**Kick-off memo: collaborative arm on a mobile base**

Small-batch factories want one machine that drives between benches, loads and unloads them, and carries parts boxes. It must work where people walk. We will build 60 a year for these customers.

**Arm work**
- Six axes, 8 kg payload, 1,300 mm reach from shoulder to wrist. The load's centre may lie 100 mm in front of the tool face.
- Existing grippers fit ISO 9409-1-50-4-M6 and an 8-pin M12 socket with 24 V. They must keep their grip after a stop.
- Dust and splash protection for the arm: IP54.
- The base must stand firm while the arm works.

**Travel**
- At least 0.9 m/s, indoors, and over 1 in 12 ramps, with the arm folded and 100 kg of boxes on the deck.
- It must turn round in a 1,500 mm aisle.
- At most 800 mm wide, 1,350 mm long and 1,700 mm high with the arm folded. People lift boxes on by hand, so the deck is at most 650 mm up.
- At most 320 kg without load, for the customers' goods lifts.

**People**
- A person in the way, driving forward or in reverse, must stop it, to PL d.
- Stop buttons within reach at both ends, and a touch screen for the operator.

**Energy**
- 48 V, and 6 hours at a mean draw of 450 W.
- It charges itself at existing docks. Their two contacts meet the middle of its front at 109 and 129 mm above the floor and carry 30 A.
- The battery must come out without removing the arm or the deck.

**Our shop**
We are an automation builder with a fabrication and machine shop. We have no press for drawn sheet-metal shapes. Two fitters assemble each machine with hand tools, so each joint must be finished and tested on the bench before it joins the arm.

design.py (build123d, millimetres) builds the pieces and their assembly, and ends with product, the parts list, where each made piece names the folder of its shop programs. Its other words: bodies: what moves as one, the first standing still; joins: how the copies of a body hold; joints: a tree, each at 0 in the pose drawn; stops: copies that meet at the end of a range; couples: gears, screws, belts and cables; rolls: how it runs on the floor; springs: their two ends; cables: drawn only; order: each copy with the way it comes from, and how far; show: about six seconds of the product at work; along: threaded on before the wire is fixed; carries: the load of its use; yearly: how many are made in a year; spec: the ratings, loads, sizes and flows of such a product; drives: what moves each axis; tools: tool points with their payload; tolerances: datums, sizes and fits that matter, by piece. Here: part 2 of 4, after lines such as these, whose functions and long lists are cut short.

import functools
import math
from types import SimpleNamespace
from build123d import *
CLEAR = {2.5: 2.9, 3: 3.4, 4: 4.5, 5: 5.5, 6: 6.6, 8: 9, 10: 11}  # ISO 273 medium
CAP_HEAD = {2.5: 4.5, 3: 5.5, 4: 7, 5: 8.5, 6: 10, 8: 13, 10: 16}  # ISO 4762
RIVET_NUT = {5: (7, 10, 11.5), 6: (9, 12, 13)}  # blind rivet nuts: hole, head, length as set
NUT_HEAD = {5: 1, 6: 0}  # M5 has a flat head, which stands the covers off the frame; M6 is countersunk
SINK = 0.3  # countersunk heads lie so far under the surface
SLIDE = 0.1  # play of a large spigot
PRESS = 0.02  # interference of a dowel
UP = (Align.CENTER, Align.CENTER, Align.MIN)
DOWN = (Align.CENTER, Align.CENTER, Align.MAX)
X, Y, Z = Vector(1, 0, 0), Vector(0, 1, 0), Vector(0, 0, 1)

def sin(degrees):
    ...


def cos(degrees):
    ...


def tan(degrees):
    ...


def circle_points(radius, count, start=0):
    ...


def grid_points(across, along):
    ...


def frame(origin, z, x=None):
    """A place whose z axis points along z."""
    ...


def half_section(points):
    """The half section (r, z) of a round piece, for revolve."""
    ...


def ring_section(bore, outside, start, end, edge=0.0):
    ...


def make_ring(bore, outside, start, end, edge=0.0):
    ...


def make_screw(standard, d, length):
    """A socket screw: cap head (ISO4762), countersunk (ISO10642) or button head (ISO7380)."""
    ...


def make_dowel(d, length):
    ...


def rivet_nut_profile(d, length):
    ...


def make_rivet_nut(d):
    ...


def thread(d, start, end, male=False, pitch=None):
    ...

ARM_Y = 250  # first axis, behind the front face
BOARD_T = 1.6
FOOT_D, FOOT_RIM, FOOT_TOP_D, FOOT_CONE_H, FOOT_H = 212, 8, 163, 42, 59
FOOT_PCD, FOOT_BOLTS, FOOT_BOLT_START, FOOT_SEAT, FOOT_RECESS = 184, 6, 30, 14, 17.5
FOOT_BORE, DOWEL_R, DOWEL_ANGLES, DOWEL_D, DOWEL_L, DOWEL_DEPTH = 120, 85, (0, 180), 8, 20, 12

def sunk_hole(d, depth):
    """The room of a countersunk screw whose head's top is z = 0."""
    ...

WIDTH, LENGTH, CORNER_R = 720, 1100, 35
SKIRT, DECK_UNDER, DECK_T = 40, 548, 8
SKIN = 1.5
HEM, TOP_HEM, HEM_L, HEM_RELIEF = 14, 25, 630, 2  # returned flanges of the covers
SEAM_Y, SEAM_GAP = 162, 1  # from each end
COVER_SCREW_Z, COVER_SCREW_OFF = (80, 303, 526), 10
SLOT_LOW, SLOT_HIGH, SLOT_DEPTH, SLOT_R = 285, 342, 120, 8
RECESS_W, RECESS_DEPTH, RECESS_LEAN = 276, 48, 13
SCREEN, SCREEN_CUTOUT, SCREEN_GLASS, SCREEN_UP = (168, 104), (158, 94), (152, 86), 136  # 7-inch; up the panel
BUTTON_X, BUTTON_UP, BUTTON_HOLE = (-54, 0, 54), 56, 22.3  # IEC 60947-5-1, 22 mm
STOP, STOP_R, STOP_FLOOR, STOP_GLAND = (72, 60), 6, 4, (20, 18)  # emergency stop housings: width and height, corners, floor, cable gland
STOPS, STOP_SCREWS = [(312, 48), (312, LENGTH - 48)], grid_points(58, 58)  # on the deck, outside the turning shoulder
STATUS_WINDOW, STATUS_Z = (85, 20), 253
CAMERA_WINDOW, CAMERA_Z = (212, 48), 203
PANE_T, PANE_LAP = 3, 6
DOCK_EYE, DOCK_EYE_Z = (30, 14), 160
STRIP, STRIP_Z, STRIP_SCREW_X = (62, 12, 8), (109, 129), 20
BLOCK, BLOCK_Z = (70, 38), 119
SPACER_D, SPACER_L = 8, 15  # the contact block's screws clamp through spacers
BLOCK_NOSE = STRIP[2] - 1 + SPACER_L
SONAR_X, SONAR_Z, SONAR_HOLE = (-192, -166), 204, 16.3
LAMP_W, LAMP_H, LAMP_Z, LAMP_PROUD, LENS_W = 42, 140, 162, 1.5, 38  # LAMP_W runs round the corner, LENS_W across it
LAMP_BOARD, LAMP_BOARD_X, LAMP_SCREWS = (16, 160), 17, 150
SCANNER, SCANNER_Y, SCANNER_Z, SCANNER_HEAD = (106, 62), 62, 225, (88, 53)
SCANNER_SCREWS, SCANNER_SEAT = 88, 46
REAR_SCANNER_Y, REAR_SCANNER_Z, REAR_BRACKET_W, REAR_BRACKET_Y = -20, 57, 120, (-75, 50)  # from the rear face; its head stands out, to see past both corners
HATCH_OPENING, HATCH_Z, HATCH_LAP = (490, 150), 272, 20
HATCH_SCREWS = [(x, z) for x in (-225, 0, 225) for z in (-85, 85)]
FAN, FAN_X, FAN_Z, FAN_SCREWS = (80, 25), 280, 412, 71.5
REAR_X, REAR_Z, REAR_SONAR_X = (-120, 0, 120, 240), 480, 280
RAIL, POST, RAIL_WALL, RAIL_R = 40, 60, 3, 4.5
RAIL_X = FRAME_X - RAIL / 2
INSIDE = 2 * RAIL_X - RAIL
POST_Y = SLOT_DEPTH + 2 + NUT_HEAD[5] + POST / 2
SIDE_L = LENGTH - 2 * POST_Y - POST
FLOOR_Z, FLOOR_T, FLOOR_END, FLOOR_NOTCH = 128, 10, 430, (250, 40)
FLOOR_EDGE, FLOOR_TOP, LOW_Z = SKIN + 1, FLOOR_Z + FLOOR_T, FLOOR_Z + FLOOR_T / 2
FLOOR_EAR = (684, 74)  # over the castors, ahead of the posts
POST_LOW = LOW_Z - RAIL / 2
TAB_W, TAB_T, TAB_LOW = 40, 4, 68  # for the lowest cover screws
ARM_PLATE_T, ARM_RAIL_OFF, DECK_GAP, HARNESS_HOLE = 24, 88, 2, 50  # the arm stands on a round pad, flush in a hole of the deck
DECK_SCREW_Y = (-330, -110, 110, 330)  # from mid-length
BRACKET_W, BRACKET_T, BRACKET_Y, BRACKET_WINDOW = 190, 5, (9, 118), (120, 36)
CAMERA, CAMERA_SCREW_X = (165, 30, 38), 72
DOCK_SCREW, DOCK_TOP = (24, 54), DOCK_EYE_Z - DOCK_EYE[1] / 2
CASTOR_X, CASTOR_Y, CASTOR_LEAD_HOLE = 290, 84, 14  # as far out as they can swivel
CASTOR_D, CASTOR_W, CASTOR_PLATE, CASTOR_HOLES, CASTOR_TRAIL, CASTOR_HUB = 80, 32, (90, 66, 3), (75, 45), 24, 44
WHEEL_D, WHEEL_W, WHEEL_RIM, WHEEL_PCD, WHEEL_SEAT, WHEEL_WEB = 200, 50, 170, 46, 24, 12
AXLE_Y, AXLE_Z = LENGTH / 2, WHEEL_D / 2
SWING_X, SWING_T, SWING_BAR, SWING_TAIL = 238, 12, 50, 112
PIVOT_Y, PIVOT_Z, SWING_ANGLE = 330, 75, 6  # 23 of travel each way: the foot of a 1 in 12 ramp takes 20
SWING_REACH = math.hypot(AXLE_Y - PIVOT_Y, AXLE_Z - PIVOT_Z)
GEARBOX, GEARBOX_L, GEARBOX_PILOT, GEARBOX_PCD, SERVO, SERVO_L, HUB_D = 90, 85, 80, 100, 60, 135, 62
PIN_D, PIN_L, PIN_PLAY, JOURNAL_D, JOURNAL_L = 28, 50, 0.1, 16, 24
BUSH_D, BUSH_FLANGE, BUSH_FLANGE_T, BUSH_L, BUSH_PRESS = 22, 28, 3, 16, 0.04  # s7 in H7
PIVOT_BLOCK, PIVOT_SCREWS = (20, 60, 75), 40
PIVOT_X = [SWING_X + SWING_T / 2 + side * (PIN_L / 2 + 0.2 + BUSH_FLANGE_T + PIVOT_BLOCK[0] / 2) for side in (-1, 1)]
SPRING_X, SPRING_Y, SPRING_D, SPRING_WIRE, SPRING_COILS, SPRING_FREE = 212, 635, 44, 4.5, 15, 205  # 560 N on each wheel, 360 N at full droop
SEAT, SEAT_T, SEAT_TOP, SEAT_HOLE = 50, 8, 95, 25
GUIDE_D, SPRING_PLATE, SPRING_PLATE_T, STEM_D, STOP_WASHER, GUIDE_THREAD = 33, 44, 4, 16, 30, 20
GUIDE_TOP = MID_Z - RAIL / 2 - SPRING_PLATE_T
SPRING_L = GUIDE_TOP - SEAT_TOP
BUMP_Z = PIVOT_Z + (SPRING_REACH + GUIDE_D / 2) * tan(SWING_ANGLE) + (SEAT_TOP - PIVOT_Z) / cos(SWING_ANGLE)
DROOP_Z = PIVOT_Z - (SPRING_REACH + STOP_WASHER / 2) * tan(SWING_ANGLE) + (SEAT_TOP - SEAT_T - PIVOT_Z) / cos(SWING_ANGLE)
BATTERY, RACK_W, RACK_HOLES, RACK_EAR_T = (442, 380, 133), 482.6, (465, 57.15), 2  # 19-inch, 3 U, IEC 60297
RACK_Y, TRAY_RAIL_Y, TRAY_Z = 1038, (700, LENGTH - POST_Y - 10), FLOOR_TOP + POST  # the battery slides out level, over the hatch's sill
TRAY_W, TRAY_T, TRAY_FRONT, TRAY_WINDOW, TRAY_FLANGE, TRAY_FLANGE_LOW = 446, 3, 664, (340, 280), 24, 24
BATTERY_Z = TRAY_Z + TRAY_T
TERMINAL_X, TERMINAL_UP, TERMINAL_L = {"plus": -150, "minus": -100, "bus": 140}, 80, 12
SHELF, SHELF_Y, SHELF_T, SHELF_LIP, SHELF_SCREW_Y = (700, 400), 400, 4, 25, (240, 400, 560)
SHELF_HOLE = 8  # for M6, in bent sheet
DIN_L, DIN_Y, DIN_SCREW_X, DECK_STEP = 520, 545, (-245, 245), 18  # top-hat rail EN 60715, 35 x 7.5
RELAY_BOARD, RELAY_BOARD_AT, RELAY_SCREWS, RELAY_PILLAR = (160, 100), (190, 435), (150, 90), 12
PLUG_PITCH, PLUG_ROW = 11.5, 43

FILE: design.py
PLUG_ROWS = {-1: ("Wheel drives", "Front left lamp", "Sonar 1", "Sonar 2", "Pause", "Dock", "Start", "Rear scanner", "Screen", "Computer", "Front scanner", "Front right lamp"),
             1: ("Supply", "Radio", "Charge coil", "Rear left lamp", "Sonar 3", "Left fan", "Safety", "Battery", "Release", "Right fan", "Sonar 4", "Rear right lamp")}
RELAY_PLUGS = {name: (PLUG_PITCH * (k - (len(names) - 1) / 2), row * PLUG_ROW) for row, names in PLUG_ROWS.items() for k, name in enumerate(names)}
LAMP_PLUG = 55  # up the lamp board
EAR, EAR_T = 14, 2  # mounting ears of the electrical units
# Units on the shelf and on the front floor plate: size, place.
SHELF_UNITS = {"Arm controller": ((250, 150, 85), (-150, 300)), "Computer": ((190, 130, 60), (170, 290)),
               "Converter": ((160, 90, 40), (-195, 445)), "Radio": ((80, 60, 28), (20, 440))}
WHEEL_DRIVE, WHEEL_DRIVE_AT = (130, 85, 36), [(-100, 255), (100, 255)]
RESISTOR, RESISTOR_AT = (180, 40, 20), (0, 375)


def shifted(points, by):
    return [(x + by[0], y + by[1]) for x, y in points]


def ear_points(size, place=(0, 0)):
    return shifted(grid_points(size[0] + EAR, size[1] - EAR), place)


CASTOR_BOLTS = [p for side in (-1, 1) for p in shifted(grid_points(*CASTOR_HOLES), (side * CASTOR_X, CASTOR_Y))]
PIVOT_BOLTS = [(side * x, PIVOT_Y + k * PIVOT_SCREWS / 2) for side in (-1, 1) for x in PIVOT_X for k in (-1, 1)]
DOCK_SCREWS = [(side * DOCK_SCREW[0], DOCK_SCREW[1]) for side in (-1, 1)]
# Tapped holes (thread, points) in the floor plates, each seen from its own end of the base, and in the shelf.
FRONT_TAPS = [(8, CASTOR_BOLTS), (4, DOCK_SCREWS + ear_points(RESISTOR, RESISTOR_AT) + [p for c in WHEEL_DRIVE_AT for p in ear_points(WHEEL_DRIVE, c)])]
REAR_TAPS = [(8, CASTOR_BOLTS)]
SHELF_TAPS = [(4, [p for size, place in SHELF_UNITS.values() for p in ear_points(size, place)] + [(x, DIN_Y) for x in DIN_SCREW_X]), (3, shifted(grid_points(*RELAY_SCREWS), RELAY_BOARD_AT))]
FOOT_BOLT_POINTS = circle_points(FOOT_PCD / 2, FOOT_BOLTS, FOOT_BOLT_START)
DOWEL_POINTS = [(DOWEL_R * cos(a), DOWEL_R * sin(a)) for a in DOWEL_ANGLES]
DECK_SCREWS = [(side * RAIL_X, AXLE_Y + y) for side in (-1, 1) for y in DECK_SCREW_Y]


def make_plate(outline, thickness, taps=()):
    """A flat piece on z = 0, with its tapped holes."""
    with BuildPart() as plate:
        extrude(outline, thickness)
        for d, points in taps:
            with Locations(*points):
                Hole(d / 2)
    return plate.part


def holes_at(points, d):
    with BuildSketch() as holes:
        with Locations(*points):
            Circle(d / 2)
    return holes.sketch


# ---------------------------------------------------------------- base: frame

def nut_hole(d, depth):
    """The room of a rivet nut whose head's top is z = 0."""
    with BuildPart() as hole:
        revolve(half_section([(0, -depth), *rivet_nut_profile(d, depth), (0, 0)]), Axis.Z)
    return hole.part


def make_tube(width, height, length, holes):
    """Box tube along z, about its middle. Holes go through one wall: (size, mouth, way in); the size 6 takes a countersunk rivet nut."""
    with BuildPart() as tube:
        with BuildSketch():
            RectangleRounded(width, height, RAIL_R)
            RectangleRounded(width - 2 * RAIL_WALL, height - 2 * RAIL_WALL, RAIL_R - RAIL_WALL, mode=Mode.SUBTRACT)
        extrude(amount=length / 2, both=True)
        for d, mouth, inward in holes:
            with Locations(frame(mouth, -inward)):
                if d in RIVET_NUT:
                    add(nut_hole(d, RAIL_WALL + 1), mode=Mode.SUBTRACT)
                else:
                    Cylinder(d / 2, RAIL_WALL + 1, align=DOWN, mode=Mode.SUBTRACT)
    return tube.part


# One post serves all four corners, and one rail both levels; the holes that stay empty are vents.
POST_MID, SLOT_WALL_PITCH = (POST_LOW + DECK_UNDER) / 2, 74
POST_HOLES = [(RIVET_NUT[5][0], (side * RAIL / 2, SEAM_Y - POST_Y + k * COVER_SCREW_OFF, z - POST_MID), -side * X) for side in (-1, 1) for k in (-1, 1) for z in COVER_SCREW_Z[1:]]
POST_HOLES += [(RIVET_NUT[5][0], (0, -POST / 2, (SLOT_LOW + SLOT_HIGH + k * SLOT_WALL_PITCH) / 2 - POST_MID), Y) for k in (-1, 1)]
SIDE_RAIL_HOLES = [(6, (0, RAIL / 2, AXLE_Y - y), -Y) for y in SHELF_SCREW_Y]
TOP_RAIL_HOLES = [(6, (0, POST / 2, y), -Y) for y in DECK_SCREW_Y]
# A guide screw is put in through the upper wall, and bears on the lower one.
CROSS_RAIL_HOLES = [(d, (0, up * RAIL / 2, side * SPRING_X), -up * Y) for side in (-1, 1) for up, d in ((1, CAP_HEAD[10] + 2), (-1, CLEAR[10]))]
DEEP_RAIL_HOLES = [(8, (RAIL / 2, 0, 0), -X)]
TAB_NUTS = [(k * COVER_SCREW_OFF, COVER_SCREW_Z[0]) for k in (-1, 1)]


def cover_tab_outline():
    with BuildSketch() as outline:
        with Locations((0, TAB_LOW)):
            Rectangle(TAB_W, POST_LOW - TAB_LOW, align=(Align.CENTER, Align.MIN))
        fillet(outline.vertices().group_by(Axis.Y)[0], 5)
    return outline.sketch


def make_cover_tab():
    return make_plate(cover_tab_outline(), TAB_T, [(RIVET_NUT[5][0], TAB_NUTS)])


def make_post():
    return make_tube(RAIL, POST, DECK_UNDER - POST_LOW, POST_HOLES)


def make_side_rail():
    return make_tube(RAIL, RAIL, SIDE_L, SIDE_RAIL_HOLES)


def make_top_rail():
    return make_tube(RAIL, POST, SIDE_L, TOP_RAIL_HOLES)


def make_cross_rail():
    return make_tube(RAIL, RAIL, INSIDE, CROSS_RAIL_HOLES)


def make_deep_cross_rail():
    return make_tube(RAIL, POST, INSIDE, DEEP_RAIL_HOLES)


def floor_outline(front):
    with BuildSketch() as outline:
        with Locations((0, (FLOOR_EDGE + FLOOR_END) / 2)):
            RectangleRounded(INSIDE, FLOOR_END - FLOOR_EDGE, 6)  # its edge backs the end cover against a knock
        with Locations((0, CASTOR_Y)):
            RectangleRounded(*FLOOR_EAR, 6)
        RectangleRounded(FLOOR_NOTCH[0], 2 * FLOOR_NOTCH[1], 6, mode=Mode.SUBTRACT)  # for the charging contacts or the rear scanner, and their cables
        add(holes_at([(-CASTOR_X, CASTOR_Y), (CASTOR_X, CASTOR_Y)], CASTOR_LEAD_HOLE), mode=Mode.SUBTRACT)
        if front:
            add(holes_at(PIVOT_BOLTS, CLEAR[8]), mode=Mode.SUBTRACT)
    return outline.sketch


def make_front_floor_plate():
    return make_plate(floor_outline(True), FLOOR_T, FRONT_TAPS)


def make_rear_floor_plate():
    return make_plate(floor_outline(False), FLOOR_T, REAR_TAPS)


def arm_plate_outline():
    with BuildSketch() as outline:
        Circle(FOOT_D / 2)
        Circle(HARNESS_HOLE / 2, mode=Mode.SUBTRACT)
    return outline.sketch


def make_arm_plate():
    with BuildPart() as plate:
        add(make_plate(arm_plate_outline(), ARM_PLATE_T, [(10, FOOT_BOLT_POINTS)]))
        with Locations(*[(x, y, ARM_PLATE_T) for x, y in DOWEL_POINTS]):
            Hole((DOWEL_D - PRESS) / 2, DOWEL_DEPTH)
    return plate.part


def make_harness_bush():
    """Lines the hole under the arm, and holds the harness against pull and twist."""
    neck, depth = HARNESS_HOLE / 2 + 0.2, ARM_PLATE_T
    with BuildPart() as bush:
        revolve(half_section([(5.5, 3, 1), (5.5, -15), (neck - 5, -depth), (neck, -depth, 1.5), (neck, 0), (neck + 4, 0), (neck + 4, 3, 1)]), Axis.Z)
    return bush.part


def make_diamond_pin():
    """A locating pin whose upper end touches its hole on two lands only, which look along y."""
    with BuildPart() as pin:
        add(make_dowel(DOWEL_D, DOWEL_L))
        with Locations((0, 0, DOWEL_DEPTH)):
            with Locations(Rot(0, 0, 30), Rot(0, 0, -30)):
                with GridLocations(1.58 * DOWEL_D, 1, 2, 1):
                    Box(DOWEL_D, 2 * DOWEL_D, DOWEL_L, align=UP, mode=Mode.SUBTRACT)
    return pin.part


def strip_section(outer, inner, bends, thickness, radius):
    """The section of a bent strip, from the corners of its two faces; bends tells for each corner whether outer is its outside."""
    with BuildSketch() as section:
        Polygon(*outer, *inner[::-1], align=None)
        for a, b, outside in zip(outer[1:], inner[1:], bends):
            for point, r in ((a, radius + thickness * outside), (b, radius + thickness * (not outside))):
                fillet(section.vertices().sort_by_distance((*point, 0))[0], r)
    return section.sketch


SCANNER_HOLES = shifted(grid_points(SCANNER_SCREWS, SCANNER_SCREWS - 14), (0, -7))
SCANNER_BOLTS, REAR_SCANNER_BOLTS = (shifted(SCANNER_HOLES, (0, y)) for y in (SCANNER_Y, REAR_SCANNER_Y))
DRIVER_HOLE = 12  # over the screws of the docking receiver
CAMERA_BOLTS = [(side * CAMERA_SCREW_X, 22) for side in (-1, 1)]
BRACKET_WINDOW_Z = 176


def make_scanner_bracket():
    (front, back), t = BRACKET_Y, BRACKET_T
    with BuildPart() as bracket:
        extrude(Plane.YZ * strip_section([(front, SCANNER_Z), (back, SCANNER_Z), (back, FLOOR_TOP)], [(front, SCANNER_Z - t), (back - t, SCANNER_Z - t), (back - t, FLOOR_TOP)], [True], t, t), BRACKET_W / 2, both=True)
        with BuildSketch(Plane.XZ.offset(-back)):
            with Locations((0, BRACKET_WINDOW_Z)):
                RectangleRounded(*BRACKET_WINDOW, 8)
        extrude(amount=t, mode=Mode.SUBTRACT)
        with BuildSketch(Plane.XY.offset(SCANNER_Z)):
            add([holes_at(SCANNER_BOLTS, 4), holes_at(CAMERA_BOLTS, CLEAR[4]), holes_at(DOCK_SCREWS, DRIVER_HOLE)])
        extrude(amount=-t, mode=Mode.SUBTRACT)
    return bracket.part


def make_rear_scanner_bracket():
    """It hangs under the rear floor plate."""
    (tip, back), t, z = REAR_BRACKET_Y, BRACKET_T, REAR_SCANNER_Z
    with BuildPart() as bracket:
        extrude(Plane.YZ * strip_section([(tip, z - t), (back, z - t), (back, FLOOR_Z)], [(tip, z), (back - t, z), (back - t, FLOOR_Z)], [True], t, t), REAR_BRACKET_W / 2, both=True)
        with Locations(*[(x, y, z) for x, y in REAR_SCANNER_BOLTS]):
            Hole(2, t)
    return bracket.part


def deck_outline():
    with BuildSketch() as outline:
        with Locations((0, LENGTH / 2)):
            RectangleRounded(WIDTH, LENGTH, CORNER_R)
        RectangleRounded(RECESS_W, 2 * RECESS_DEPTH, 4, mode=Mode.SUBTRACT)
        add(holes_at([(0, ARM_Y)], FOOT_D + 2 * DECK_GAP), mode=Mode.SUBTRACT)
        add(holes_at(STOPS, STOP_GLAND[0] + 4), mode=Mode.SUBTRACT)
    return outline.sketch


def make_deck():
    with BuildPart() as deck:
        extrude(deck_outline(), DECK_T)
        add([Pos(x, y, DECK_T - SINK) * sunk_hole(6, DECK_T) for x, y in DECK_SCREWS], mode=Mode.SUBTRACT)
        with Locations(*[p for place in STOPS for p in shifted(STOP_SCREWS, place)]):
            Hole(2)
    return deck.part


# ---------------------------------------------------------------- base: covers and lamps

CORNER = Pos(WIDTH / 2 - CORNER_R, CORNER_R) * Rot(0, 0, -45)  # the front right corner; x runs outward
CORNERS = [CORNER, Pos(CORNER_R - WIDTH / 2, CORNER_R) * Rot(0, 0, -135)]
COVER_END = SEAM_Y - SEAM_GAP / 2


@functools.cache
def lamp_prism():
    """An upright slot that is wrapped round a corner, with radial walls."""
    half, middle = LAMP_W / 2, CORNER_R - SKIN / 2
    with BuildPart() as prism:
        for angle in range(0, 181, 15):
            with BuildSketch(Plane.XZ.rotated((0, 0, math.degrees(half * cos(angle) / middle)))):
                with Locations((CORNER_R, LAMP_Z)):
                    Rectangle(16, LAMP_H - LAMP_W + 2 * half * sin(angle))
        loft()
    return prism.part


def front_openings():
    """As seen from the front, with y for the height."""
    with BuildSketch() as openings:
        for size, z, play in ((STATUS_WINDOW, STATUS_Z, 0), (CAMERA_WINDOW, CAMERA_Z, 0), (DOCK_EYE, DOCK_EYE_Z, 2), (BLOCK, BLOCK_Z, 2)):
            with Locations((0, z)):
                RectangleRounded(size[0] + play, size[1] + play, 2)
        add(holes_at([(x, SONAR_Z) for x in SONAR_X], SONAR_HOLE))
        with Locations((0, SLOT_HIGH - 1)):
            Rectangle(RECESS_W, DECK_UNDER, align=(Align.CENTER, Align.MIN))
    return openings.sketch


CLINCH_HOLE = 6.4
REAR_HOLES = (BUTTON_HOLE, SONAR_HOLE, 30.3, BUTTON_HOLE)  # brake release, aerial, charge socket, isolator


def rear_openings():
    with BuildSketch() as openings:
        with Locations((0, HATCH_Z)):
            RectangleRounded(*HATCH_OPENING, 12)
        with Locations((0, REAR_SCANNER_Z - BRACKET_T - 3)):
            RectangleRounded(REAR_BRACKET_W + 6, SCANNER[1] + SCANNER_HEAD[1] + BRACKET_T + 6, 3, align=(Align.CENTER, Align.MIN))
        add(holes_at(shifted(HATCH_SCREWS, (0, HATCH_Z)), CLINCH_HOLE))
        for x, d in zip(REAR_X, REAR_HOLES):
            add(holes_at([(x, REAR_Z)], d))
        for side in (-1, 1):
            add(holes_at([(side * REAR_SONAR_X, SONAR_Z)], SONAR_HOLE))
            add(holes_at(shifted(grid_points(FAN_SCREWS, FAN_SCREWS), (side * FAN_X, FAN_Z)), CLEAR[5]))
            for k in range(-3, 4):
                with Locations((side * FAN_X, FAN_Z + 9 * k)):
                    SlotOverall(72 - 3 * k * k, 6)
    return openings.sketch


FRONT_HEMS = [(SKIRT, 1, HEM)]  # the edge's height, the way from it into the cover, the flange's width
REAR_HEMS = [*FRONT_HEMS, (DECK_UNDER, -1, TOP_HEM)]
HEM_ROOT = 2 * SKIN + 1  # depth of the reliefs


def make_end_cover(openings, hems):
    """Front and rear covers wrap round both corners, as far as the seams."""
    x, t = WIDTH / 2, SKIN
    section = strip_section([(-x, COVER_END), (-x, 0), (x, 0), (x, COVER_END)], [(t - x, COVER_END), (t - x, t), (x - t, t), (x - t, COVER_END)], [True, True], t, CORNER_R - t)
    with BuildPart() as cover:
        extrude(Pos(0, 0, SKIRT) * section, DECK_UNDER - SKIRT, dir=Z)
        extrude(Plane.XZ * openings, 2 * SKIN, both=True, mode=Mode.SUBTRACT)
        add([corner * lamp_prism() for corner in CORNERS], mode=Mode.SUBTRACT)
        extrude(Plane.YZ * holes_at([(SEAM_Y - COVER_SCREW_OFF, z) for z in COVER_SCREW_Z], CLEAR[5] + 1), WIDTH, both=True, mode=Mode.SUBTRACT)
        for z, up, width in hems:
            with Locations((0, 0, z)):
                Box(HEM_L + 2 * HEM_RELIEF, 4 * t, 2 * HEM_ROOT, mode=Mode.SUBTRACT)
            root = z + up * (HEM_ROOT + t)
            extrude(Plane.YZ * strip_section([(0, root), (0, z), (width, z)], [(t, root), (t, z + up * t), (width, z + up * t)], [True], t, t), HEM_L / 2, both=True)
    return cover.part


def make_front_cover():
    with BuildPart() as cover:
        add(make_end_cover(front_openings(), FRONT_HEMS))
        with BuildSketch(Plane.YZ):
            with Locations((0, (SLOT_LOW + SLOT_HIGH) / 2)):
                RectangleRounded(2 * SLOT_DEPTH, SLOT_HIGH - SLOT_LOW, SLOT_R)
        extrude(amount=WIDTH, both=True, mode=Mode.SUBTRACT)
    return cover.part


def make_rear_cover():
    return make_end_cover(rear_openings(), REAR_HEMS)


SIDE_COVER_L = LENGTH - 2 * SEAM_Y - SEAM_GAP
SIDE_COVER_SCREWS = [(side * (LENGTH / 2 - SEAM_Y - COVER_SCREW_OFF), z) for side in (-1, 1) for z in COVER_SCREW_Z]


def make_side_cover():
    t = SKIN
    section = strip_section([(DECK_UNDER, t), (SKIRT, t), (SKIRT, t - HEM)], [(DECK_UNDER, 0), (SKIRT + t, 0), (SKIRT + t, t - HEM)], [True], t, t)
    with BuildPart() as cover:
        extrude(Plane.YZ * section, SIDE_COVER_L / 2, both=True)
        extrude(holes_at(SIDE_COVER_SCREWS, CLEAR[5] + 1), t, mode=Mode.SUBTRACT)
    return cover.part


LEG_RELIEF = 1  # the liners leave the legs of the cover free to spring over the frame


def slot_outline():
    with BuildSketch() as outline:
        with Locations((0, SKIN)):
            Rectangle(WIDTH - 2 * SKIN, SLOT_DEPTH - SKIN, align=(Align.CENTER, Align.MIN))
        fillet(outline.vertices().group_by(Axis.Y)[0], CORNER_R - SKIN)
        with Locations((-WIDTH / 2, CORNER_R), (WIDTH / 2, CORNER_R)):
            Rectangle(2 * (SKIN + LEG_RELIEF), SLOT_DEPTH, align=(Align.CENTER, Align.MIN), mode=Mode.SUBTRACT)
    return outline.sketch


def make_slot_roof():
    return make_plate(slot_outline(), SKIN)


def make_slot_floor():
    with BuildSketch() as outline:
        add(slot_outline())
        with Locations((0, SCANNER_Y + 10)):
            RectangleRounded(SCANNER[0] + 3, SCANNER[0] + 23, 4, mode=Mode.SUBTRACT)
    return make_plate(outline.sketch, SKIN)


SLOT_WALL_SCREWS = grid_points(2 * RAIL_X, SLOT_WALL_PITCH)


def make_slot_wall():
    with BuildSketch() as outline:
        RectangleRounded(WIDTH - 2 * SKIN - 1, 92, 2)
        add(holes_at(SLOT_WALL_SCREWS, CLEAR[5] + 1), mode=Mode.SUBTRACT)
    return make_plate(outline.sketch, SKIN)


PANEL_LOW = SLOT_HIGH + SKIN + SKIN * sin(RECESS_LEAN)
PANEL_H = (DECK_UNDER - PANEL_LOW) / cos(RECESS_LEAN)
PANEL = frame((0, SKIN, PANEL_LOW), (0, -cos(RECESS_LEAN), sin(RECESS_LEAN)), X)  # its face; y runs up the panel


def make_screen_panel():
    with BuildSketch() as outline:
        Rectangle(RECESS_W, PANEL_H, align=(Align.CENTER, Align.MIN))
        with Locations((0, SCREEN_UP)):
            RectangleRounded(*SCREEN_CUTOUT, 1, mode=Mode.SUBTRACT)
        add(holes_at([(x, BUTTON_UP) for x in BUTTON_X], BUTTON_HOLE), mode=Mode.SUBTRACT)
    return make_plate(outline.sketch, SKIN)


def make_cheek():
    height = DECK_UNDER - SLOT_HIGH - SKIN
    with BuildSketch() as outline:
        Polygon((0, 0), (8, 0), (8 + height * tan(RECESS_LEAN), height), (0, height), align=None)
    return make_plate(outline.sketch, SKIN)


def make_hatch():
    with BuildSketch() as outline:
        RectangleRounded(*(v + 2 * HATCH_LAP for v in HATCH_OPENING), 14)
        add(holes_at(HATCH_SCREWS, CLEAR[5] + 0.5), mode=Mode.SUBTRACT)
        with GridLocations(90, 12, 4, 4):
            SlotOverall(70, 5, mode=Mode.SUBTRACT)  # air outlet
    return make_plate(outline.sketch, SKIN)


def make_pane(window):
    with BuildSketch() as outline:
        RectangleRounded(*(v + 2 * PANE_LAP for v in window), 3)
    return make_plate(outline.sketch, PANE_T)


LENS_WALL, LENS_DRAFT, LENS_FLANGE, LENS_POST = 2.5, 1, 88, 7  # LENS_FLANGE is an angle
LENS_SEAT, LENS_REACH = CORNER_R - SKIN, LAMP_BOARD[1] / 2 + 2


def lens_dome(inset):
    """The lens's skin, or the room behind it."""
    with BuildPart() as dome:
        with BuildSketch(Plane.XZ.offset(-LAMP_BOARD_X)):
            with Locations((0, LAMP_Z)):
                SlotOverall(LAMP_H - 0.6 - 2 * inset, LENS_W + 0.4 - 2 * inset, rotation=90)
        extrude(amount=-CORNER_R, taper=LENS_DRAFT)
        revolve(ring_section(0 if inset else 2 * LENS_SEAT - 1, 2 * (CORNER_R + LAMP_PROUD - inset), LAMP_Z - LENS_REACH, LAMP_Z + LENS_REACH), Axis.Z, 180, mode=Mode.INTERSECT)
    return dome.part


def make_lamp_lens():
    """An opal lens that fills its opening, with a flange behind the cover and two posts for the lamp board."""
    height = LENS_SEAT - 1 - LAMP_BOARD_X - BOARD_T
    with BuildPart() as lens:
        revolve(Rot(0, 0, 90 - LENS_FLANGE / 2) * ring_section(2 * (LENS_SEAT - LENS_WALL), 2 * LENS_SEAT, LAMP_Z - LENS_REACH, LAMP_Z + LENS_REACH), Axis.Z, LENS_FLANGE)
        add(lens_dome(0))
        add(lens_dome(LENS_WALL), mode=Mode.SUBTRACT)
        with Locations(*[frame((0, LAMP_BOARD_X + BOARD_T, LAMP_Z + k * LAMP_SCREWS / 2), Y) for k in (-1, 1)]):
            Cone(LENS_POST / 2, LENS_POST / 2 + height * tan(LENS_DRAFT), height, align=UP)
            Cone(1.2, 1.1, 10, align=UP, mode=Mode.SUBTRACT)  # for a 2.9 tapping screw
    return lens.part


def make_board(size, screws):
    with BuildSketch() as outline:
        RectangleRounded(*size, 2)
        add(holes_at(screws, 3.2), mode=Mode.SUBTRACT)
    return make_plate(outline.sketch, BOARD_T)


LAMP_BOARD_HOLES = [(0, k * LAMP_SCREWS / 2) for k in (-1, 1)]


def make_lamp_board():
    return make_board(LAMP_BOARD, LAMP_BOARD_HOLES)


def make_relay_board():
    return make_board(RELAY_BOARD, grid_points(*RELAY_SCREWS))


def make_contact_block():
    """Carries the charging strips in its nose, and the docking receiver on its back."""
    low, high = BLOCK_Z - BLOCK[1] / 2, BLOCK_Z + BLOCK[1] / 2
    with BuildPart() as block:
        with BuildSketch(Plane.YZ):
            Polygon((0, low), (BLOCK_NOSE, low), (BLOCK_NOSE, FLOOR_TOP), (DOCK_SCREW[1] + 10, FLOOR_TOP), (DOCK_SCREW[1] + 10, DOCK_TOP), (4, DOCK_TOP), (4, high), (0, high), align=None)
        extrude(amount=BLOCK[0] / 2, both=True)
        with BuildSketch(Plane.XZ):
            with Locations(*[(0, z) for z in STRIP_Z]):
                Rectangle(STRIP[0] + 0.6, STRIP[1] + 0.6)
        extrude(amount=1 - STRIP[2], mode=Mode.SUBTRACT)
        extrude(Plane.XZ * holes_at([(k * STRIP_SCREW_X, z) for k in (-1, 1) for z in STRIP_Z], SPACER_D + 0.3), -BLOCK_NOSE, mode=Mode.SUBTRACT)
        with Locations(*[(x, y, DOCK_TOP) for x, y in DOCK_SCREWS]):
            Hole(SPACER_D / 2 + 0.15)
    return block.part


STRIP_THREAD = 5


def make_charging_strip():
    with BuildPart() as strip:
        Box(*STRIP, align=DOWN)
        with Locations((-STRIP_SCREW_X, 0), (STRIP_SCREW_X, 0)):
            Hole(2, STRIP_THREAD)
    return strip.part


# ---------------------------------------------------------------- base: running gear

GEARBOX_BOLTS = circle_points(GEARBOX_PCD / 2, 4, 45)


def swing_arm_outline(stock=0.0):
    """stock is left in the two bores, which are milled."""
    with BuildSketch() as outline:
        Circle(GEARBOX_PCD / 2 + 10)
        with Locations((-SWING_REACH, 0)):
            Circle(SWING_BAR / 2)
            Rectangle(SWING_REACH + SWING_TAIL, SWING_BAR, align=(Align.MIN, Align.CENTER))
        fillet([v for v in outline.vertices() if 20 < abs(v.X) < SWING_TAIL - 1 and abs(v.Y) > 1], 20)
        Circle(GEARBOX_PILOT / 2 + SLIDE / 2 - stock, mode=Mode.SUBTRACT)
        add(holes_at([(-SWING_REACH, 0)], PIN_D + PIN_PLAY - 2 * stock), mode=Mode.SUBTRACT)
    return outline.sketch


def make_swing_arm():
    return make_plate(swing_arm_outline(), SWING_T, [(CLEAR[6], GEARBOX_BOLTS)])


def pivot_pin_profile():
    half = [(0, PIN_L / 2 + JOURNAL_L), (JOURNAL_D / 2 - 0.025, PIN_L / 2 + JOURNAL_L, 0.8), (JOURNAL_D / 2 - 0.025, PIN_L / 2), (PIN_D / 2, PIN_L / 2, 0.5)]
    return half + [(p[0], -p[1], *p[2:]) for p in half[::-1]]


def make_pivot_pin():
    with BuildPart() as pin:
        revolve(half_section(pivot_pin_profile()), Axis.Z)
    return pin.part


PIVOT_THREAD = 15


def make_pivot_block():
    """z is the pivot's axis; y points up to the floor plate."""
    with BuildPart() as block:
        with Locations((0, FLOOR_Z - PIVOT_Z - PIVOT_BLOCK[2] / 2)):
            Box(PIVOT_BLOCK[1], PIVOT_BLOCK[2], PIVOT_BLOCK[0])
        Hole(BUSH_D / 2)
        with Locations(*[frame((k * PIVOT_SCREWS / 2, FLOOR_Z - PIVOT_Z, 0), Y) for k in (-1, 1)]):
            Hole(4, PIVOT_THREAD)
    return block.part


def make_pivot_bush():
    with BuildPart() as bush:
        revolve(half_section([(JOURNAL_D / 2, 0, 0.6), (BUSH_FLANGE / 2, 0), (BUSH_FLANGE / 2, BUSH_FLANGE_T), ((BUSH_D + BUSH_PRESS) / 2, BUSH_FLANGE_T),
                              ((BUSH_D + BUSH_PRESS) / 2, BUSH_L, 0.5), (JOURNAL_D / 2, BUSH_L)]), Axis.Z)
    return bush.part


def make_spring_seat():
    with BuildSketch() as outline:
        RectangleRounded(2 * (SWING_X - SPRING_X), SEAT, 2)
        Circle(SEAT_HOLE / 2, mode=Mode.SUBTRACT)
    return make_plate(outline.sketch, SEAT_T)


def spring_guide_profile():
    """Its shoulder is the bump stop; the washer on its end is the droop stop."""
    return [(0, DROOP_Z), (STEM_D / 2, DROOP_Z, 0.5), (STEM_D / 2, BUMP_Z), (GUIDE_D / 2, BUMP_Z), (GUIDE_D / 2, GUIDE_TOP, 0.5), (0, GUIDE_TOP)]


def make_spring_guide():
    with BuildPart() as guide:
        revolve(half_section(spring_guide_profile()), Axis.Z)
        with Locations(Pos(0, 0, GUIDE_TOP), Pos(0, 0, DROOP_Z) * Rot(180, 0, 0)):
            Hole(5, GUIDE_THREAD)
    return guide.part


def make_spring():
    return make_ring(SPRING_D - 2 * SPRING_WIRE, SPRING_D, 0, SPRING_L)


def make_gear_motor():
    """Planetary gearbox, servo motor, brake and encoder."""
    with BuildPart() as case:
        for size, start, length in ((GEARBOX, 0, 25), (SERVO + 10, -GEARBOX_L + 15, 15), (SERVO, -GEARBOX_L, SERVO_L - 22)):
            with BuildSketch(Plane.XY.offset(start)):
                RectangleRounded(size, size, 8)
            extrude(amount=-length)
        Cylinder(GEARBOX / 2 - 2, GEARBOX_L - 15, align=DOWN)
        Cylinder(SERVO / 2 - 2, GEARBOX_L + SERVO_L, align=DOWN)
        Cylinder(GEARBOX_PILOT / 2, SWING_T + 2, align=UP)
        with Locations((0, 0, SWING_T + 2)):
            Hole(HUB_D / 2 + 0.3, 30)
        with Locations(*GEARBOX_BOLTS):
            Hole(3, 12)
    return case.part


def make_gear_motor_output():
    with BuildPart() as flange:
        revolve(half_section([(0, -15.7), (HUB_D / 2, -15.7), (HUB_D / 2, WHEEL_SEAT), (15, WHEEL_SEAT), (15, WHEEL_SEAT + 5, 0.5), (0, WHEEL_SEAT + 5)]), Axis.Z)
        with Locations((0, 0, WHEEL_SEAT)):
            with PolarLocations(WHEEL_PCD / 2, 6):
                Hole(3, 12)
    return flange.part


def make_wheel_hub():
    near, web = WHEEL_SEAT - 2, WHEEL_SEAT + WHEEL_WEB
    with BuildPart() as hub:
        revolve(half_section([(15.02, WHEEL_SEAT), (WHEEL_RIM / 2 - 8, WHEEL_SEAT), (WHEEL_RIM / 2 - 8, near), (WHEEL_RIM / 2, near), (WHEEL_RIM / 2, near + WHEEL_W),
                              (WHEEL_RIM / 2 - 6, near + WHEEL_W), (WHEEL_RIM / 2 - 8, web, 4), (15.02, web)]), Axis.Z)
        with PolarLocations(WHEEL_PCD / 2, 6):
            Hole(CLEAR[6] / 2)
        with PolarLocations(54, 6, 30):
            Hole(14)
    return hub.part


def make_wheel_tyre():
    with BuildPart() as tyre:
        revolve(ring_section(WHEEL_RIM, WHEEL_D, WHEEL_SEAT - 2, WHEEL_SEAT - 2 + WHEEL_W), Axis.Z)
        fillet(tyre.edges().filter_by(GeomType.CIRCLE).group_by(SortBy.RADIUS)[-1], 6)
    return tyre.part


CASTOR_AXLE = frame((0, CASTOR_TRAIL, CASTOR_D / 2 - FLOOR_Z), X)


def make_castor_plate():
    with BuildPart() as plate:
        with BuildSketch():
            RectangleRounded(*CASTOR_PLATE[:2], 8)
            add(holes_at(grid_points(*CASTOR_HOLES), CLEAR[8]), mode=Mode.SUBTRACT)
        extrude(amount=-CASTOR_PLATE[2])
        revolve(half_section([(0, -3), (24, -3), (30, -7.5), (6, -7.5), (6, -15.7), (9, -15.7), (6, -18.7), (0, -18.7)]), Axis.Z)  # upper race and king pin
    return plate.part


def make_castor_fork():
    with BuildPart() as fork:
        with BuildSketch(Plane.YZ):
            with Locations((CASTOR_TRAIL, CASTOR_AXLE.position.Z)):
                Circle(13)
            with Locations((0, -18)):
                Rectangle(64, 10)
            make_hull()
        extrude(amount=CASTOR_HUB / 2 + 2.5, both=True)
        with Locations((0, 0, -15.5)):
            Box(CASTOR_HUB, 2 * CASTOR_D, CASTOR_D, align=DOWN, mode=Mode.SUBTRACT)
        revolve(half_section([(0, -13), (32, -13), (30, -7.6), (0, -7.6)]), Axis.Z)  # lower race
        Hole(6.1)
        with Locations((0, 0, -19)):
            Cylinder(CASTOR_HUB / 2 + 0.5, FLOOR_Z - CASTOR_D - 21, align=DOWN)  # spring and magnet of the lock, whose leads come down the king pin
        with Locations(CASTOR_AXLE):
            Cylinder(5, CASTOR_HUB + 16)
    return fork.part


def make_castor_wheel():
    with BuildPart() as wheel:
        Cylinder(CASTOR_D / 2, CASTOR_W)
        fillet(wheel.edges().filter_by(GeomType.CIRCLE), 5)
        for side in (-1, 1):
            with Locations((0, 0, side * CASTOR_W / 2)):
                Cylinder(0.35 * CASTOR_D, 0.5 * CASTOR_W, mode=Mode.SUBTRACT)
        Cylinder(11, CASTOR_HUB - 0.4)
        Hole(5.1)
    return wheel.part


# ---------------------------------------------------------------- base: electrics

RACK_BOLTS = shifted(grid_points(*RACK_HOLES), (0, BATTERY[2] / 2))  # across, and up from the battery's underside
TRAY_END = RACK_Y - 2 * TRAY_T - 3  # of the floor; the walls run on into their flanges


def make_battery_tray():
    """A channel in which the battery slides; its walls end in the flanges of a 19-inch rack."""
    x, t, top = TRAY_W / 2, TRAY_T, BATTERY_Z + BATTERY[2]
    channel = strip_section([(-x - t, top), (-x - t, TRAY_Z), (x + t, TRAY_Z), (x + t, top)], [(-x, top), (-x, BATTERY_Z), (x, BATTERY_Z), (x, top)], [True, True], t, t)
    flange = strip_section([(x, TRAY_END), (x, RACK_Y), (x + TRAY_FLANGE, RACK_Y)], [(x + t, TRAY_END), (x + t, RACK_Y - t), (x + TRAY_FLANGE, RACK_Y - t)], [True], t, t)
    with BuildPart() as tray:
        extrude(Pos(0, 0, TRAY_Z + TRAY_FLANGE_LOW) * flange, top - TRAY_Z - TRAY_FLANGE_LOW, dir=Z)
        mirror(about=Plane.YZ)
        extrude(Plane.XZ.offset(-TRAY_FRONT) * channel, TRAY_END - TRAY_FRONT, dir=Y)
        with BuildSketch(Plane.XY.offset(TRAY_Z)):
            with Locations((0, (TRAY_FRONT + TRAY_END) / 2)):
                RectangleRounded(*TRAY_WINDOW, 15)
        extrude(amount=t, mode=Mode.SUBTRACT)
        with Locations(*[frame((x, RACK_Y, BATTERY_Z + up), Y) for x, up in RACK_BOLTS]):
            Hole(2.5, t)
    return tray.part


def make_battery():
    """y = 0 is the back of its ears. Handles, terminals and the plug of its management board are on the panel."""
    width, depth, height = BATTERY
    with BuildPart() as pack:
        Box(width, depth - RACK_EAR_T, height, align=(Align.CENTER, Align.MAX, Align.MIN))
        chamfer(pack.edges().filter_by(Axis.Y), 3)
        Box(RACK_W, RACK_EAR_T, height, align=(Align.CENTER, Align.MIN, Align.MIN))
        with Locations(*[frame((x, RACK_EAR_T, up), Y) for x, up in RACK_BOLTS]):
            Hole(3.5, RACK_EAR_T)
        with Locations(*[frame((x, RACK_EAR_T, TERMINAL_UP), Y) for x in TERMINAL_X.values()]):
            Cylinder(11, TERMINAL_L, align=UP)
        with BuildSketch(*[Plane.YZ.offset(x - 5) for x in (25 - width / 2, width / 2 - 25)]):
            with Locations((0, height / 2)):
                RectangleRounded(84, 120, 14)
                RectangleRounded(68, 104, 6, mode=Mode.SUBTRACT)
        extrude(amount=10)  # handles
    return pack.part


SHELF_BOLTS = [(side * RAIL_X, y) for side in (-1, 1) for y in SHELF_SCREW_Y]


def make_shelf():
    a, b, t = SHELF_Y - SHELF[1] / 2, SHELF_Y + SHELF[1] / 2, SHELF_T
    with BuildPart() as shelf:
        extrude(Plane.YZ * strip_section([(a, SHELF_LIP), (a, 0), (b, 0), (b, SHELF_LIP)], [(a + t, SHELF_LIP), (a + t, t), (b - t, t), (b - t, SHELF_LIP)], [True, True], t, t), SHELF[0] / 2, both=True)
        for d, points in [*SHELF_TAPS, (SHELF_HOLE, SHELF_BOLTS)]:
            with Locations(*points):
                Hole(d / 2)
    return shelf.part


def make_unit(size):
    """An electrical unit in a finned case, with mounting ears and a row of plugs along its top."""
    length, width, height = size
    with BuildPart() as unit:
        Box(length + 2 * EAR, width, EAR_T, align=UP)
        Box(length, width, height - 6, align=UP)
        with Locations((0, 0, height - 6)):
            Box(length - 16, 12, 6, align=UP)
            for side in (-1, 1):
                with Locations((0, side * (width / 4 + 5))):
                    with GridLocations(12, 1, int(length / 12) - 1, 1):
                        Box(3, width / 2 - 12, 5, align=UP)
        with Locations(*ear_points(size)):
            Hole(CLEAR[4] / 2 + 0.25)
    return unit.part


def make_din_rail():
    with BuildPart() as rail:
        with BuildSketch(Plane.YZ):
            Polygon((0, 0), (13.5, 0), (13.5, 6.5), (17.5, 6.5), (17.5, 7.5), (12.5, 7.5), (12.5, 1), (0, 1), align=None)
            mirror(about=Plane.YZ)
        extrude(amount=DIN_L / 2, both=True)
        with Locations(*[(x, 0) for x in DIN_SCREW_X]):
            Hole(2.6)
    return rail.part


def make_rail_device(width, height):
    """Switchgear that clips to the rail, with a terminal deck at each side of its nose."""
    with BuildPart() as device:
        with BuildSketch(Plane.YZ):
            latch = [(16.5, 7.5), (16.5, 22), (17.5, 22), (17.5, 6.5), (16.9, 6.5), (17.5, 5), (19, 5), (19, 22), (20.5, 22), (20.5, 3)]
            Polygon((0, 7.5), *latch, (42, 3), (42, height - DECK_STEP), (22.5, height - DECK_STEP), (22.5, height), (0, height), align=None)
            mirror(about=Plane.YZ)
        extrude(amount=width / 2, both=True)
    return device.part


def make_scanner_base():
    with BuildPart() as base:
        Box(SCANNER[0], SCANNER[0], SCANNER[1], align=UP)
        fillet(base.edges().filter_by(Axis.Z), 4)
        with Locations(*[(x, y, SCANNER[1]) for x, y in SCANNER_HOLES]):
            CounterBoreHole(CLEAR[4] / 2, 4, SCANNER[1] - SCANNER_SEAT)
    return base.part


def make_scanner_head():
    """The hood over the turning mirror, with the recess of its status display."""
    with BuildPart() as head:
        revolve(ring_section(0, SCANNER_HEAD[0], 0, SCANNER_HEAD[1], 2), Axis.Z)
        add(make_scanner_display(), mode=Mode.SUBTRACT)
    return head.part


def make_scanner_display():
    with BuildPart() as display:
        revolve(Rot(0, 0, -135) * ring_section(SCANNER_HEAD[0] - 3, SCANNER_HEAD[0], 10, SCANNER_HEAD[1] - 10), Axis.Z, 90)
    return display.part


def make_camera():
    with BuildPart() as camera:
        Box(*CAMERA, align=DOWN)
        fillet(camera.edges().filter_by(Axis.Y).group_by(Axis.Z)[0], 10)
        with Locations(*[frame((x, -CAMERA[1] / 2, -CAMERA[2] / 2), -Y) for x in (-40, -12, 36)]):
            Hole(7, 1.5)  # projector, colour and infrared lenses
        with Locations((-CAMERA_SCREW_X, 0), (CAMERA_SCREW_X, 0)):
            Hole(2, 8)
    return camera.part


def make_dock_receiver():
    with BuildPart() as receiver:
        Box(DOCK_EYE[0], DOCK_SCREW[1] + 8, DOCK_EYE[1], align=(Align.CENTER, Align.MIN, Align.MIN))
        with Locations((0, DOCK_SCREW[1])):
            Box(2 * DOCK_SCREW[0] + 12, 16, EAR_T, align=UP)
            with GridLocations(2 * DOCK_SCREW[0], 1, 2, 1):
                Hole(CLEAR[4] / 2)
    return receiver.part


def make_screen_case():
    with BuildPart() as case:
        with BuildSketch():
            RectangleRounded(*SCREEN, 3)
        extrude(amount=4)
        Box(SCREEN_CUTOUT[0] - 1, SCREEN_CUTOUT[1] - 1, 24, align=DOWN)
        add(make_screen_glass(), mode=Mode.SUBTRACT)
    return case.part


def make_screen_glass():
    with BuildPart() as glass:
        with Locations((0, 0, 3)):
            Box(*SCREEN_GLASS, 1, align=UP)
    return glass.part


def make_screen_clamp():
    with BuildPart() as clamp:
        with BuildSketch(Plane.XY.offset(-SKIN)):
            RectangleRounded(SCREEN[0] + 6, SCREEN[1] + 6, 3)
            Rectangle(SCREEN_CUTOUT[0] - 1, SCREEN_CUTOUT[1] - 1, mode=Mode.SUBTRACT)
        extrude(amount=-8)
    return clamp.part


def make_panel_head(d, depth, outline, grip=None):
    """The front of a unit that sits in a panel hole: its head, and its threaded barrel. grip is a key's bow or a handle."""
    with BuildPart() as head:
        revolve(half_section([(0, -depth), (d / 2, -depth), (d / 2, 0), *outline]), Axis.Z)
        if grip:
            with BuildSketch(Plane.YZ):
                with Locations((0, outline[-1][1] + grip[1] / 2 - 1)):
                    RectangleRounded(grip[0], grip[1], 5)
            extrude(amount=grip[2] / 2, both=True)
    return head.part


def make_panel_back(d, depth, block):
    """Its fixing ring, with the contact block if it has one."""
    with BuildPart() as back:
        with BuildSketch(Plane.XY.offset(-SKIN)):
            RegularPolygon(d / 2 + 2.5, 6, major_radius=False)
        extrude(amount=-6)
        if block:
            with Locations((0, 0, -SKIN - 6)):
                Box(d + 8, d + 14, block, align=DOWN)
        Cylinder(d / 2, depth + 1, align=DOWN, mode=Mode.SUBTRACT)
    return back.part


def make_stop_housing():
    """A surface housing, whose cable gland goes down through the deck."""
    size, height = STOP
    with BuildPart() as housing:
        Box(size, size, height, align=UP)
        fillet(housing.edges().filter_by(Axis.Z), STOP_R)
        Cylinder(STOP_GLAND[0] / 2, STOP_GLAND[1], align=DOWN)
        with Locations(*[(x, y, height) for x, y in STOP_SCREWS]):
            CounterBoreHole(CLEAR[4] / 2, 4, height - STOP_FLOOR)
    return housing.part


def make_stop_button():
    with BuildPart() as button:
        revolve(half_section([(0, 0), (15, 0), (15, 9), (10, 9), (10, 16), (20, 16), (20, 25, 4), (0, 26)]), Axis.Z)
    return button.part

def make_fan():
    with BuildPart() as fan:  # frame and rotor as one piece
        with BuildSketch():
            RectangleRounded(FAN[0], FAN[0], 4)
            Circle(FAN[0] / 2 - 2, mode=Mode.SUBTRACT)
            add(holes_at(grid_points(FAN_SCREWS, FAN_SCREWS), 4.3), mode=Mode.SUBTRACT)
        extrude(amount=-FAN[1])
        with Locations((0, 0, -FAN[1] / 2)):
            Cylinder(16, FAN[1] - 4)
            with PolarLocations(26, 7):
                Box(22, 16, 1.2, rotation=(35, 0, 0))  # blades
        with Locations((0, 0, 2 - FAN[1])):
            Box(FAN[0] - 2, 4, 4)  # strut
        for bore in (28, 44, 60):
            revolve(ring_section(bore, bore + 3, -FAN[1], 1.5 - FAN[1]), Axis.Z)  # finger guard
    return fan.part


def make_clinch_nut():
    with BuildPart() as nut:
        revolve(half_section([(2.5, -0.9), (CLINCH_HOLE / 2, -0.9), (CLINCH_HOLE / 2, 0), (4.35, 0), (4.35, 2), (2.5, 2)]), Axis.Z)
    return nut.part


def make_tapping_screw(d, length, head, height):
    with BuildPart() as screw:
        revolve(half_section([(0, -length), (d / 2, -length, 0.9), (d / 2, 0), (head / 2, 0), (head / 2, height, 1), (0, height)]), Axis.Z)
    return screw.part


# ---------------------------------------------------------------- parts list, places and order of assembly

pieces, makers, places, screws = {}, {}, {}, {}
bodies, joins, joints, couples, drives, cables, order = {"base": []}, [], [], [], [], [], []
WHITE, BLACK = "#e9e9e4 paint", "#161616 paint"


def made(name, maker, material, finish, **more):
    pieces[name], makers[name] = {"folder": name.lower().replace(" ", "_"), "material": material, "finish": finish, **more}, maker


def bought(name, maker, what, material=None, finish=None, grams=None, **more):
    entry = {"bought": what, "material": material, "finish": finish, "grams": grams, **more}
    pieces[name], makers[name] = {k: v for k, v in entry.items() if v is not None}, maker


def screw(use, standard, d, length, finish=None, lock=True):
    """Screws take a medium thread lock, except where it would touch ABS or a board."""
    screws[use] = f"{use} screw" + " with thread lock" * lock
    bought(screws[use], functools.partial(make_screw, standard, d, length), f"{standard} M{d}x{length}", finish=finish)


def put(name, place, body="base"):
    """One more copy of a piece; gives the copy's name."""
    places.setdefault(name, []).append(place)
    bodies.setdefault(body, []).append(f"{name}-{len(places[name])}")
    return bodies[body][-1]


def copies(name):
    piece = makers[name]()
    return [place * piece for place in places[name]]


def xyz(v):
    return [round(c, 4) + 0.0 for c in Vector(v)]


def at(place, x=0.0, y=0.0, z=0.0):
    return (place * Pos(x, y, z)).position


def way(place, direction=Z):
    return at(place, *Vector(direction)) - place.position


def step(what, source=None, travel=40, then=None):
    """then: a second move outward, for what is fitted inside the frame."""
    moves = {} if source is None else {"path": [xyz(Vector(source) * travel), xyz(then)]} if then else {"from": xyz(source), "travel": travel}
    return {"put": [what] if isinstance(what, str) else what, **moves}


def group(name, steps):
    return {"group": name, "steps": steps}


def fit(steps, name, place, body="base", source=None, travel=40):
    """Places a copy, and notes its step: it comes along its own z axis, unless another way is given."""
    copy = put(name, place, body)
    steps.append(step(copy, way(place) if source is None else source, travel))
    return copy


def fit_all(steps, name, spots, body="base", travel=30, then=None):
    """Copies that come the same way go in one step."""
    ways = {}
    for place in spots:
        ways.setdefault(tuple(xyz(way(place))), []).append(put(name, place, body))
    steps += [step(names, source, travel, then) for source, names in ways.items()]
    return [copy for names in ways.values() for copy in names]


def hinge(name, on, moves, place, **more):
    joints.append({"name": name, "type": "hinge", "on": on, "moves": moves, "at": xyz(place.position), "axis": xyz(way(place)), **more})


BEND = 3.15  # a cable's bend radius, in diameters


def cable(d, colour, corners):
    """A cable along (body, point) corners, which are rounded."""
    radius, points = BEND * d, [Vector(p) for _, p in corners]
    runs = [(b - a).normalized() for a, b in zip(points, points[1:])]
    through = [(corners[0][0], points[0], runs[0])]
    for (body, _), p, before, after in zip(corners[1:], points[1:], runs, runs[1:]):
        cut = radius * tan(before.get_angle(after) / 2)
        through += [(body, p - before * cut, before), (body, p + after * cut, after)] if cut > 0.3 else [(body, p, after)]
    through.append((corners[-1][0], points[-1], runs[-1]))
    kept = [t for t, later in zip(through, through[1:]) if (later[1] - t[1]).length > 0.5] + through[-1:]
    cables.append({"d": d, "finish": f"{colour} rubber", "through": [[body, xyz(p), xyz(run)] for body, p, run in kept]})


FLIP = Rot(180, 0, 0)


def round_about(place, radius, count, z, start=0, flip=False):
    return [place * Pos(x, y, z) * (FLIP if flip else Pos()) for x, y in circle_points(radius, count, start)]


# ---------------------------------------------------------------- base: parts list

STEEL, SHEET, FRAME_GREY, COVER_WHITE = "mild steel S235", "steel DC01", "#3c3f44 paint", "#e4e3dc paint"
for name, maker in {"Post": make_post, "Side rail": make_side_rail, "Top rail": make_top_rail, "Cross rail": make_cross_rail, "Front floor plate": make_front_floor_plate,
                    "Rear floor plate": make_rear_floor_plate, "Arm plate": make_arm_plate, "Scanner bracket": make_scanner_bracket, "Cover tab": make_cover_tab,
                    "Deep cross rail": make_deep_cross_rail, "Battery tray": make_battery_tray, "Rear scanner bracket": make_rear_scanner_bracket}.items():
    made(name, maker, STEEL, FRAME_GREY)
for name, maker in {"Front cover": make_front_cover, "Slot floor": make_slot_floor, "Slot roof": make_slot_roof, "Slot wall": make_slot_wall, "Screen panel": make_screen_panel,
                    "Recess cheek": make_cheek, "Side cover": make_side_cover, "Rear cover": make_rear_cover, "Service hatch": make_hatch}.items():
    made(name, maker, SHEET, COVER_WHITE)
for name, maker in {"Swing arm": make_swing_arm, "Pivot pin": make_pivot_pin, "Spring seat": make_spring_seat, "Pivot block": make_pivot_block, "Spring guide": make_spring_guide,
                    "Shelf": make_shelf}.items():
    made(name, maker, STEEL, "zinc steel")
made("Deck", make_deck, "aluminium 6061-T6", "#1c1c1c paint")
made("Suspension spring", make_spring, "spring steel", "blackened steel")
made("Camera window", functools.partial(make_pane, CAMERA_WINDOW), "acrylic", "#0a0a0a plastic")  # passes infrared
made("Status window", functools.partial(make_pane, STATUS_WINDOW), "acrylic", "#0a0a0a plastic")
made("Lamp lens", make_lamp_lens, "PC", "#b8ffd8 plastic")
made("Lamp board", make_lamp_board, "FR4", "white")
made("Relay board", make_relay_board, "FR4", "green")
made("Contact block", make_contact_block, "PA12", "#dcdacf plastic")
made("Charging strip", make_charging_strip, "brass C360", "brass")
for use, d, length in [("Castor", 8, 12), ("Gearbox", 6, 20), ("Wheel", 6, 20), ("Pivot", 8, 20), ("Guide", 10, 20), ("Rack", 5, 10), ("Shelf", 6, 16), ("Unit", 4, 6),
                       ("Scanner", 4, 50), ("Strip", 4, 20), ("Dock", 4, 25), ("Stop", 4, 10)]:
    screw(use, "ISO4762", d, length)
screw("Board", "ISO4762", 3, 6, lock=False)
screw("Camera", "ISO4762", 4, 12, lock=False)
screw("Deck", "ISO10642", 6, 20)
screw("Cover", "ISO7380", 5, 16, "#77777a steel")
screw("Hatch", "ISO7380", 5, 6, "#77777a steel")
bought("Lamp screw", functools.partial(make_tapping_screw, 2.9, 9.5, 5.6, 2.4), "TAPPING 2.9x9.5")
bought("Fan screw", functools.partial(make_tapping_screw, 5, 12, 8, 2), "self-tapping fan screw 5 x 12", "steel", "zinc steel", 2, threads=[thread(5, (0, 0, 0), (0, 0, -12), True, -1.6)])
for d, (_, _, length) in RIVET_NUT.items():
    bought(f"Rivet nut M{d}", functools.partial(make_rivet_nut, d), f"blind rivet nut M{d}, {'flat' if NUT_HEAD[d] else 'countersunk'} head, sheet 1.5-4.5, steel", "zinc steel", "zinc steel", round(d ** 3 / 60, 1),
           threads=[thread(d, (0, 0, d + 1 - length), (0, 0, -length))])
bought("Spacer", functools.partial(make_ring, 4.3, SPACER_D, 0, SPACER_L, 0.2), f"brass round spacer M4 x {SPACER_L}, plain, outside {SPACER_D}", "brass", "brass", 4.5)
bought("Strip washer", functools.partial(make_ring, 4.3, 12, 0, 1), "large washer M4, ISO 7093, 4.3 x 12 x 1", "brass", "brass", 0.8)  # the cable's ring lug under it is left out
bought("Harness bush", make_harness_bush, f"slit rubber cable bush for a {HARNESS_HOLE} hole, with strain relief", "rubber", "black rubber", 50)
bought("Clinch nut", make_clinch_nut, "CLINCH M5")
bought("Foot dowel", functools.partial(make_dowel, DOWEL_D, DOWEL_L), f"ISO2338 {DOWEL_D}x{DOWEL_L}")
bought("Foot diamond pin", make_diamond_pin, f"diamond locating pin {DOWEL_D} x {DOWEL_L}, press-fit shank, hardened and ground", "tool steel", "bright steel", 7)
bought("Stop washer", functools.partial(make_ring, 10.5, STOP_WASHER, 0, 2.5), "large washer M10, ISO 7093, 10.5 x 30 x 2.5", "steel", "zinc steel", 12)
bought("Spring washer", functools.partial(make_ring, 11, SPRING_PLATE, 0, SPRING_PLATE_T), f"heavy plate washer for M10, 11 x {SPRING_PLATE} x {SPRING_PLATE_T}", "steel", "zinc steel", 45)
bought("Pivot bush", make_pivot_bush, f"flanged sintered bronze bush {JOURNAL_D} x {BUSH_D} x {BUSH_L}, flange {BUSH_FLANGE}", "sintered bronze", "bronze", 30)
unit = "servo gear motor 48 V 400 W, 30 N m at 120 rpm on its output flange, with planetary gearbox, encoder and brake"
bought("Wheel gear motor", make_gear_motor, unit, "steel and aluminium", "black paint", 4600, threads=[thread(6, (x, y, 0), (x, y, -12)) for x, y in GEARBOX_BOLTS])
bought("Wheel gear motor output", make_gear_motor_output, unit, "alloy steel", "bright steel", 800,
       threads=[thread(6, (x, y, WHEEL_SEAT), (x, y, WHEEL_SEAT - 12)) for x, y in circle_points(WHEEL_PCD / 2, 6)])
unit = f"polyurethane drive wheel {WHEEL_D} x {WHEEL_W}, flange hub, 500 kg"
bought("Drive wheel hub", make_wheel_hub, unit, "cast iron", "grey paint", 2700)
bought("Drive wheel tyre", make_wheel_tyre, unit, "polyurethane", "#c8742a plastic", 510)
unit = f"vehicle castor, swivelling, polyurethane wheel {CASTOR_D} x {CASTOR_W}, {FLOOR_Z} high, trail {CASTOR_TRAIL}, 150 kg, with spring-applied lock of wheel and swivel, released by 24 V 5 W"
bought("Castor plate", make_castor_plate, unit, "zinc steel", "zinc steel", 230)
bought("Castor fork", make_castor_fork, unit, "zinc steel", "zinc steel", 620)
bought("Castor wheel", make_castor_wheel, unit, "polyurethane", "grey plastic", 150)
bought("Battery", make_battery, "lithium iron phosphate battery 48 V 60 Ah, 19-inch rack module 3 U, with protection board, thermistor and CAN", "steel case", "#26384f paint", 33000)
for name, what, grams in (("Arm controller", "robot arm controller 48 V, limited to 30 A, with precharge, brake chopper, and a 24 V logic input and outlet fused at 6.3 A", 3600), ("Computer", "fanless industrial computer 24 V 45 W, with gyro", 1900),
                          ("Converter", "DC-DC converter 48 V to 24 V, 360 W, with remote on-off input", 900), ("Radio", "wireless network client 24 V 5 W, with aerial socket", 200)):
    bought(name, functools.partial(make_unit, SHELF_UNITS[name][0]), what, "aluminium case", "#8d9298 paint", grams)
bought("Wheel servo drive", functools.partial(make_unit, WHEEL_DRIVE), "servo drive 48 V, 12 A, 30 A peak, CAN, safe torque off, 24 V logic input and 2 A brake output", "aluminium case", "black paint", 500)
bought("Braking resistor", functools.partial(make_unit, RESISTOR), "braking resistor 5 ohm 200 W, aluminium housed, with thermal switch", "aluminium case", "aluminium", 300)
bought("DIN rail", make_din_rail, f"top-hat rail EN 60715, 35 x 7.5, {DIN_L} long", "steel", "zinc steel", 170)
# Switchgear on the rail: name, what it is, width, height, grams, places along the rail.
SWITCHGEAR = [("Main fuse", "fuse holder with fuse 63 A 80 V DC", 27, 75, 180, [-218]), ("Main contactor", "DC contactor 63 A 60 V, coil 24 V with suppressor, mirror contact", 54, 95, 620, [-105, -45]),
              ("Terminal block", "distribution terminal block 80 A, two poles, with an 80 V DC fuse for each branch", 50, 55, 150, [-170, 20]), ("Charge contactor", "DC contactor 40 A 60 V, two poles, coil 24 V with suppressor, mirror contact", 36, 80, 320, [66]),
              ("Safety controller", "safety controller 24 V, two channels, PL d, with speed monitor and delayed outputs", 68, 110, 400, [120]),
              ("Charge diode", "blocking diode module 40 A 80 V, MOSFET type, with fuse", 36, 80, 220, [180])]
for name, what, width, height, grams, _ in SWITCHGEAR:
    bought(name, functools.partial(make_rail_device, width, height), what, "PA6-GF30 V0", "#e0c020 plastic" if "Safety" in name else "#c9cbc8 plastic", grams)
unit = "safety laser scanner, IEC 61496 type 3, PL d, 275 degrees, 3 m protective field, OSSD pair, switched fields, 30 m measuring data on Ethernet, 24 V 10 W"
bought("Laser scanner base", make_scanner_base, unit, "aluminium", "black paint", 600)
bought("Laser scanner head", make_scanner_head, unit, "PC", "#101010 plastic", 190)
bought("Laser scanner display window", make_scanner_display, unit, "PC", "#ff6a3c plastic", 10)
bought("Depth camera", make_camera, "depth camera, USB 5 V 2.5 W", "ABS", "black plastic", 300, threads=[thread(4, (x, 0, 0), (x, 0, -8)) for x in (-CAMERA_SCREW_X, CAMERA_SCREW_X)])
bought("Dock receiver", make_dock_receiver, "infrared docking receiver 24 V", "aluminium case", "#101010 plastic", 30)
unit = "touch screen 7 inch, 24 V 5 W, with clamp frame"
bought("Touch screen", make_screen_case, unit, "ABS", "#0c0c10 plastic", 330)
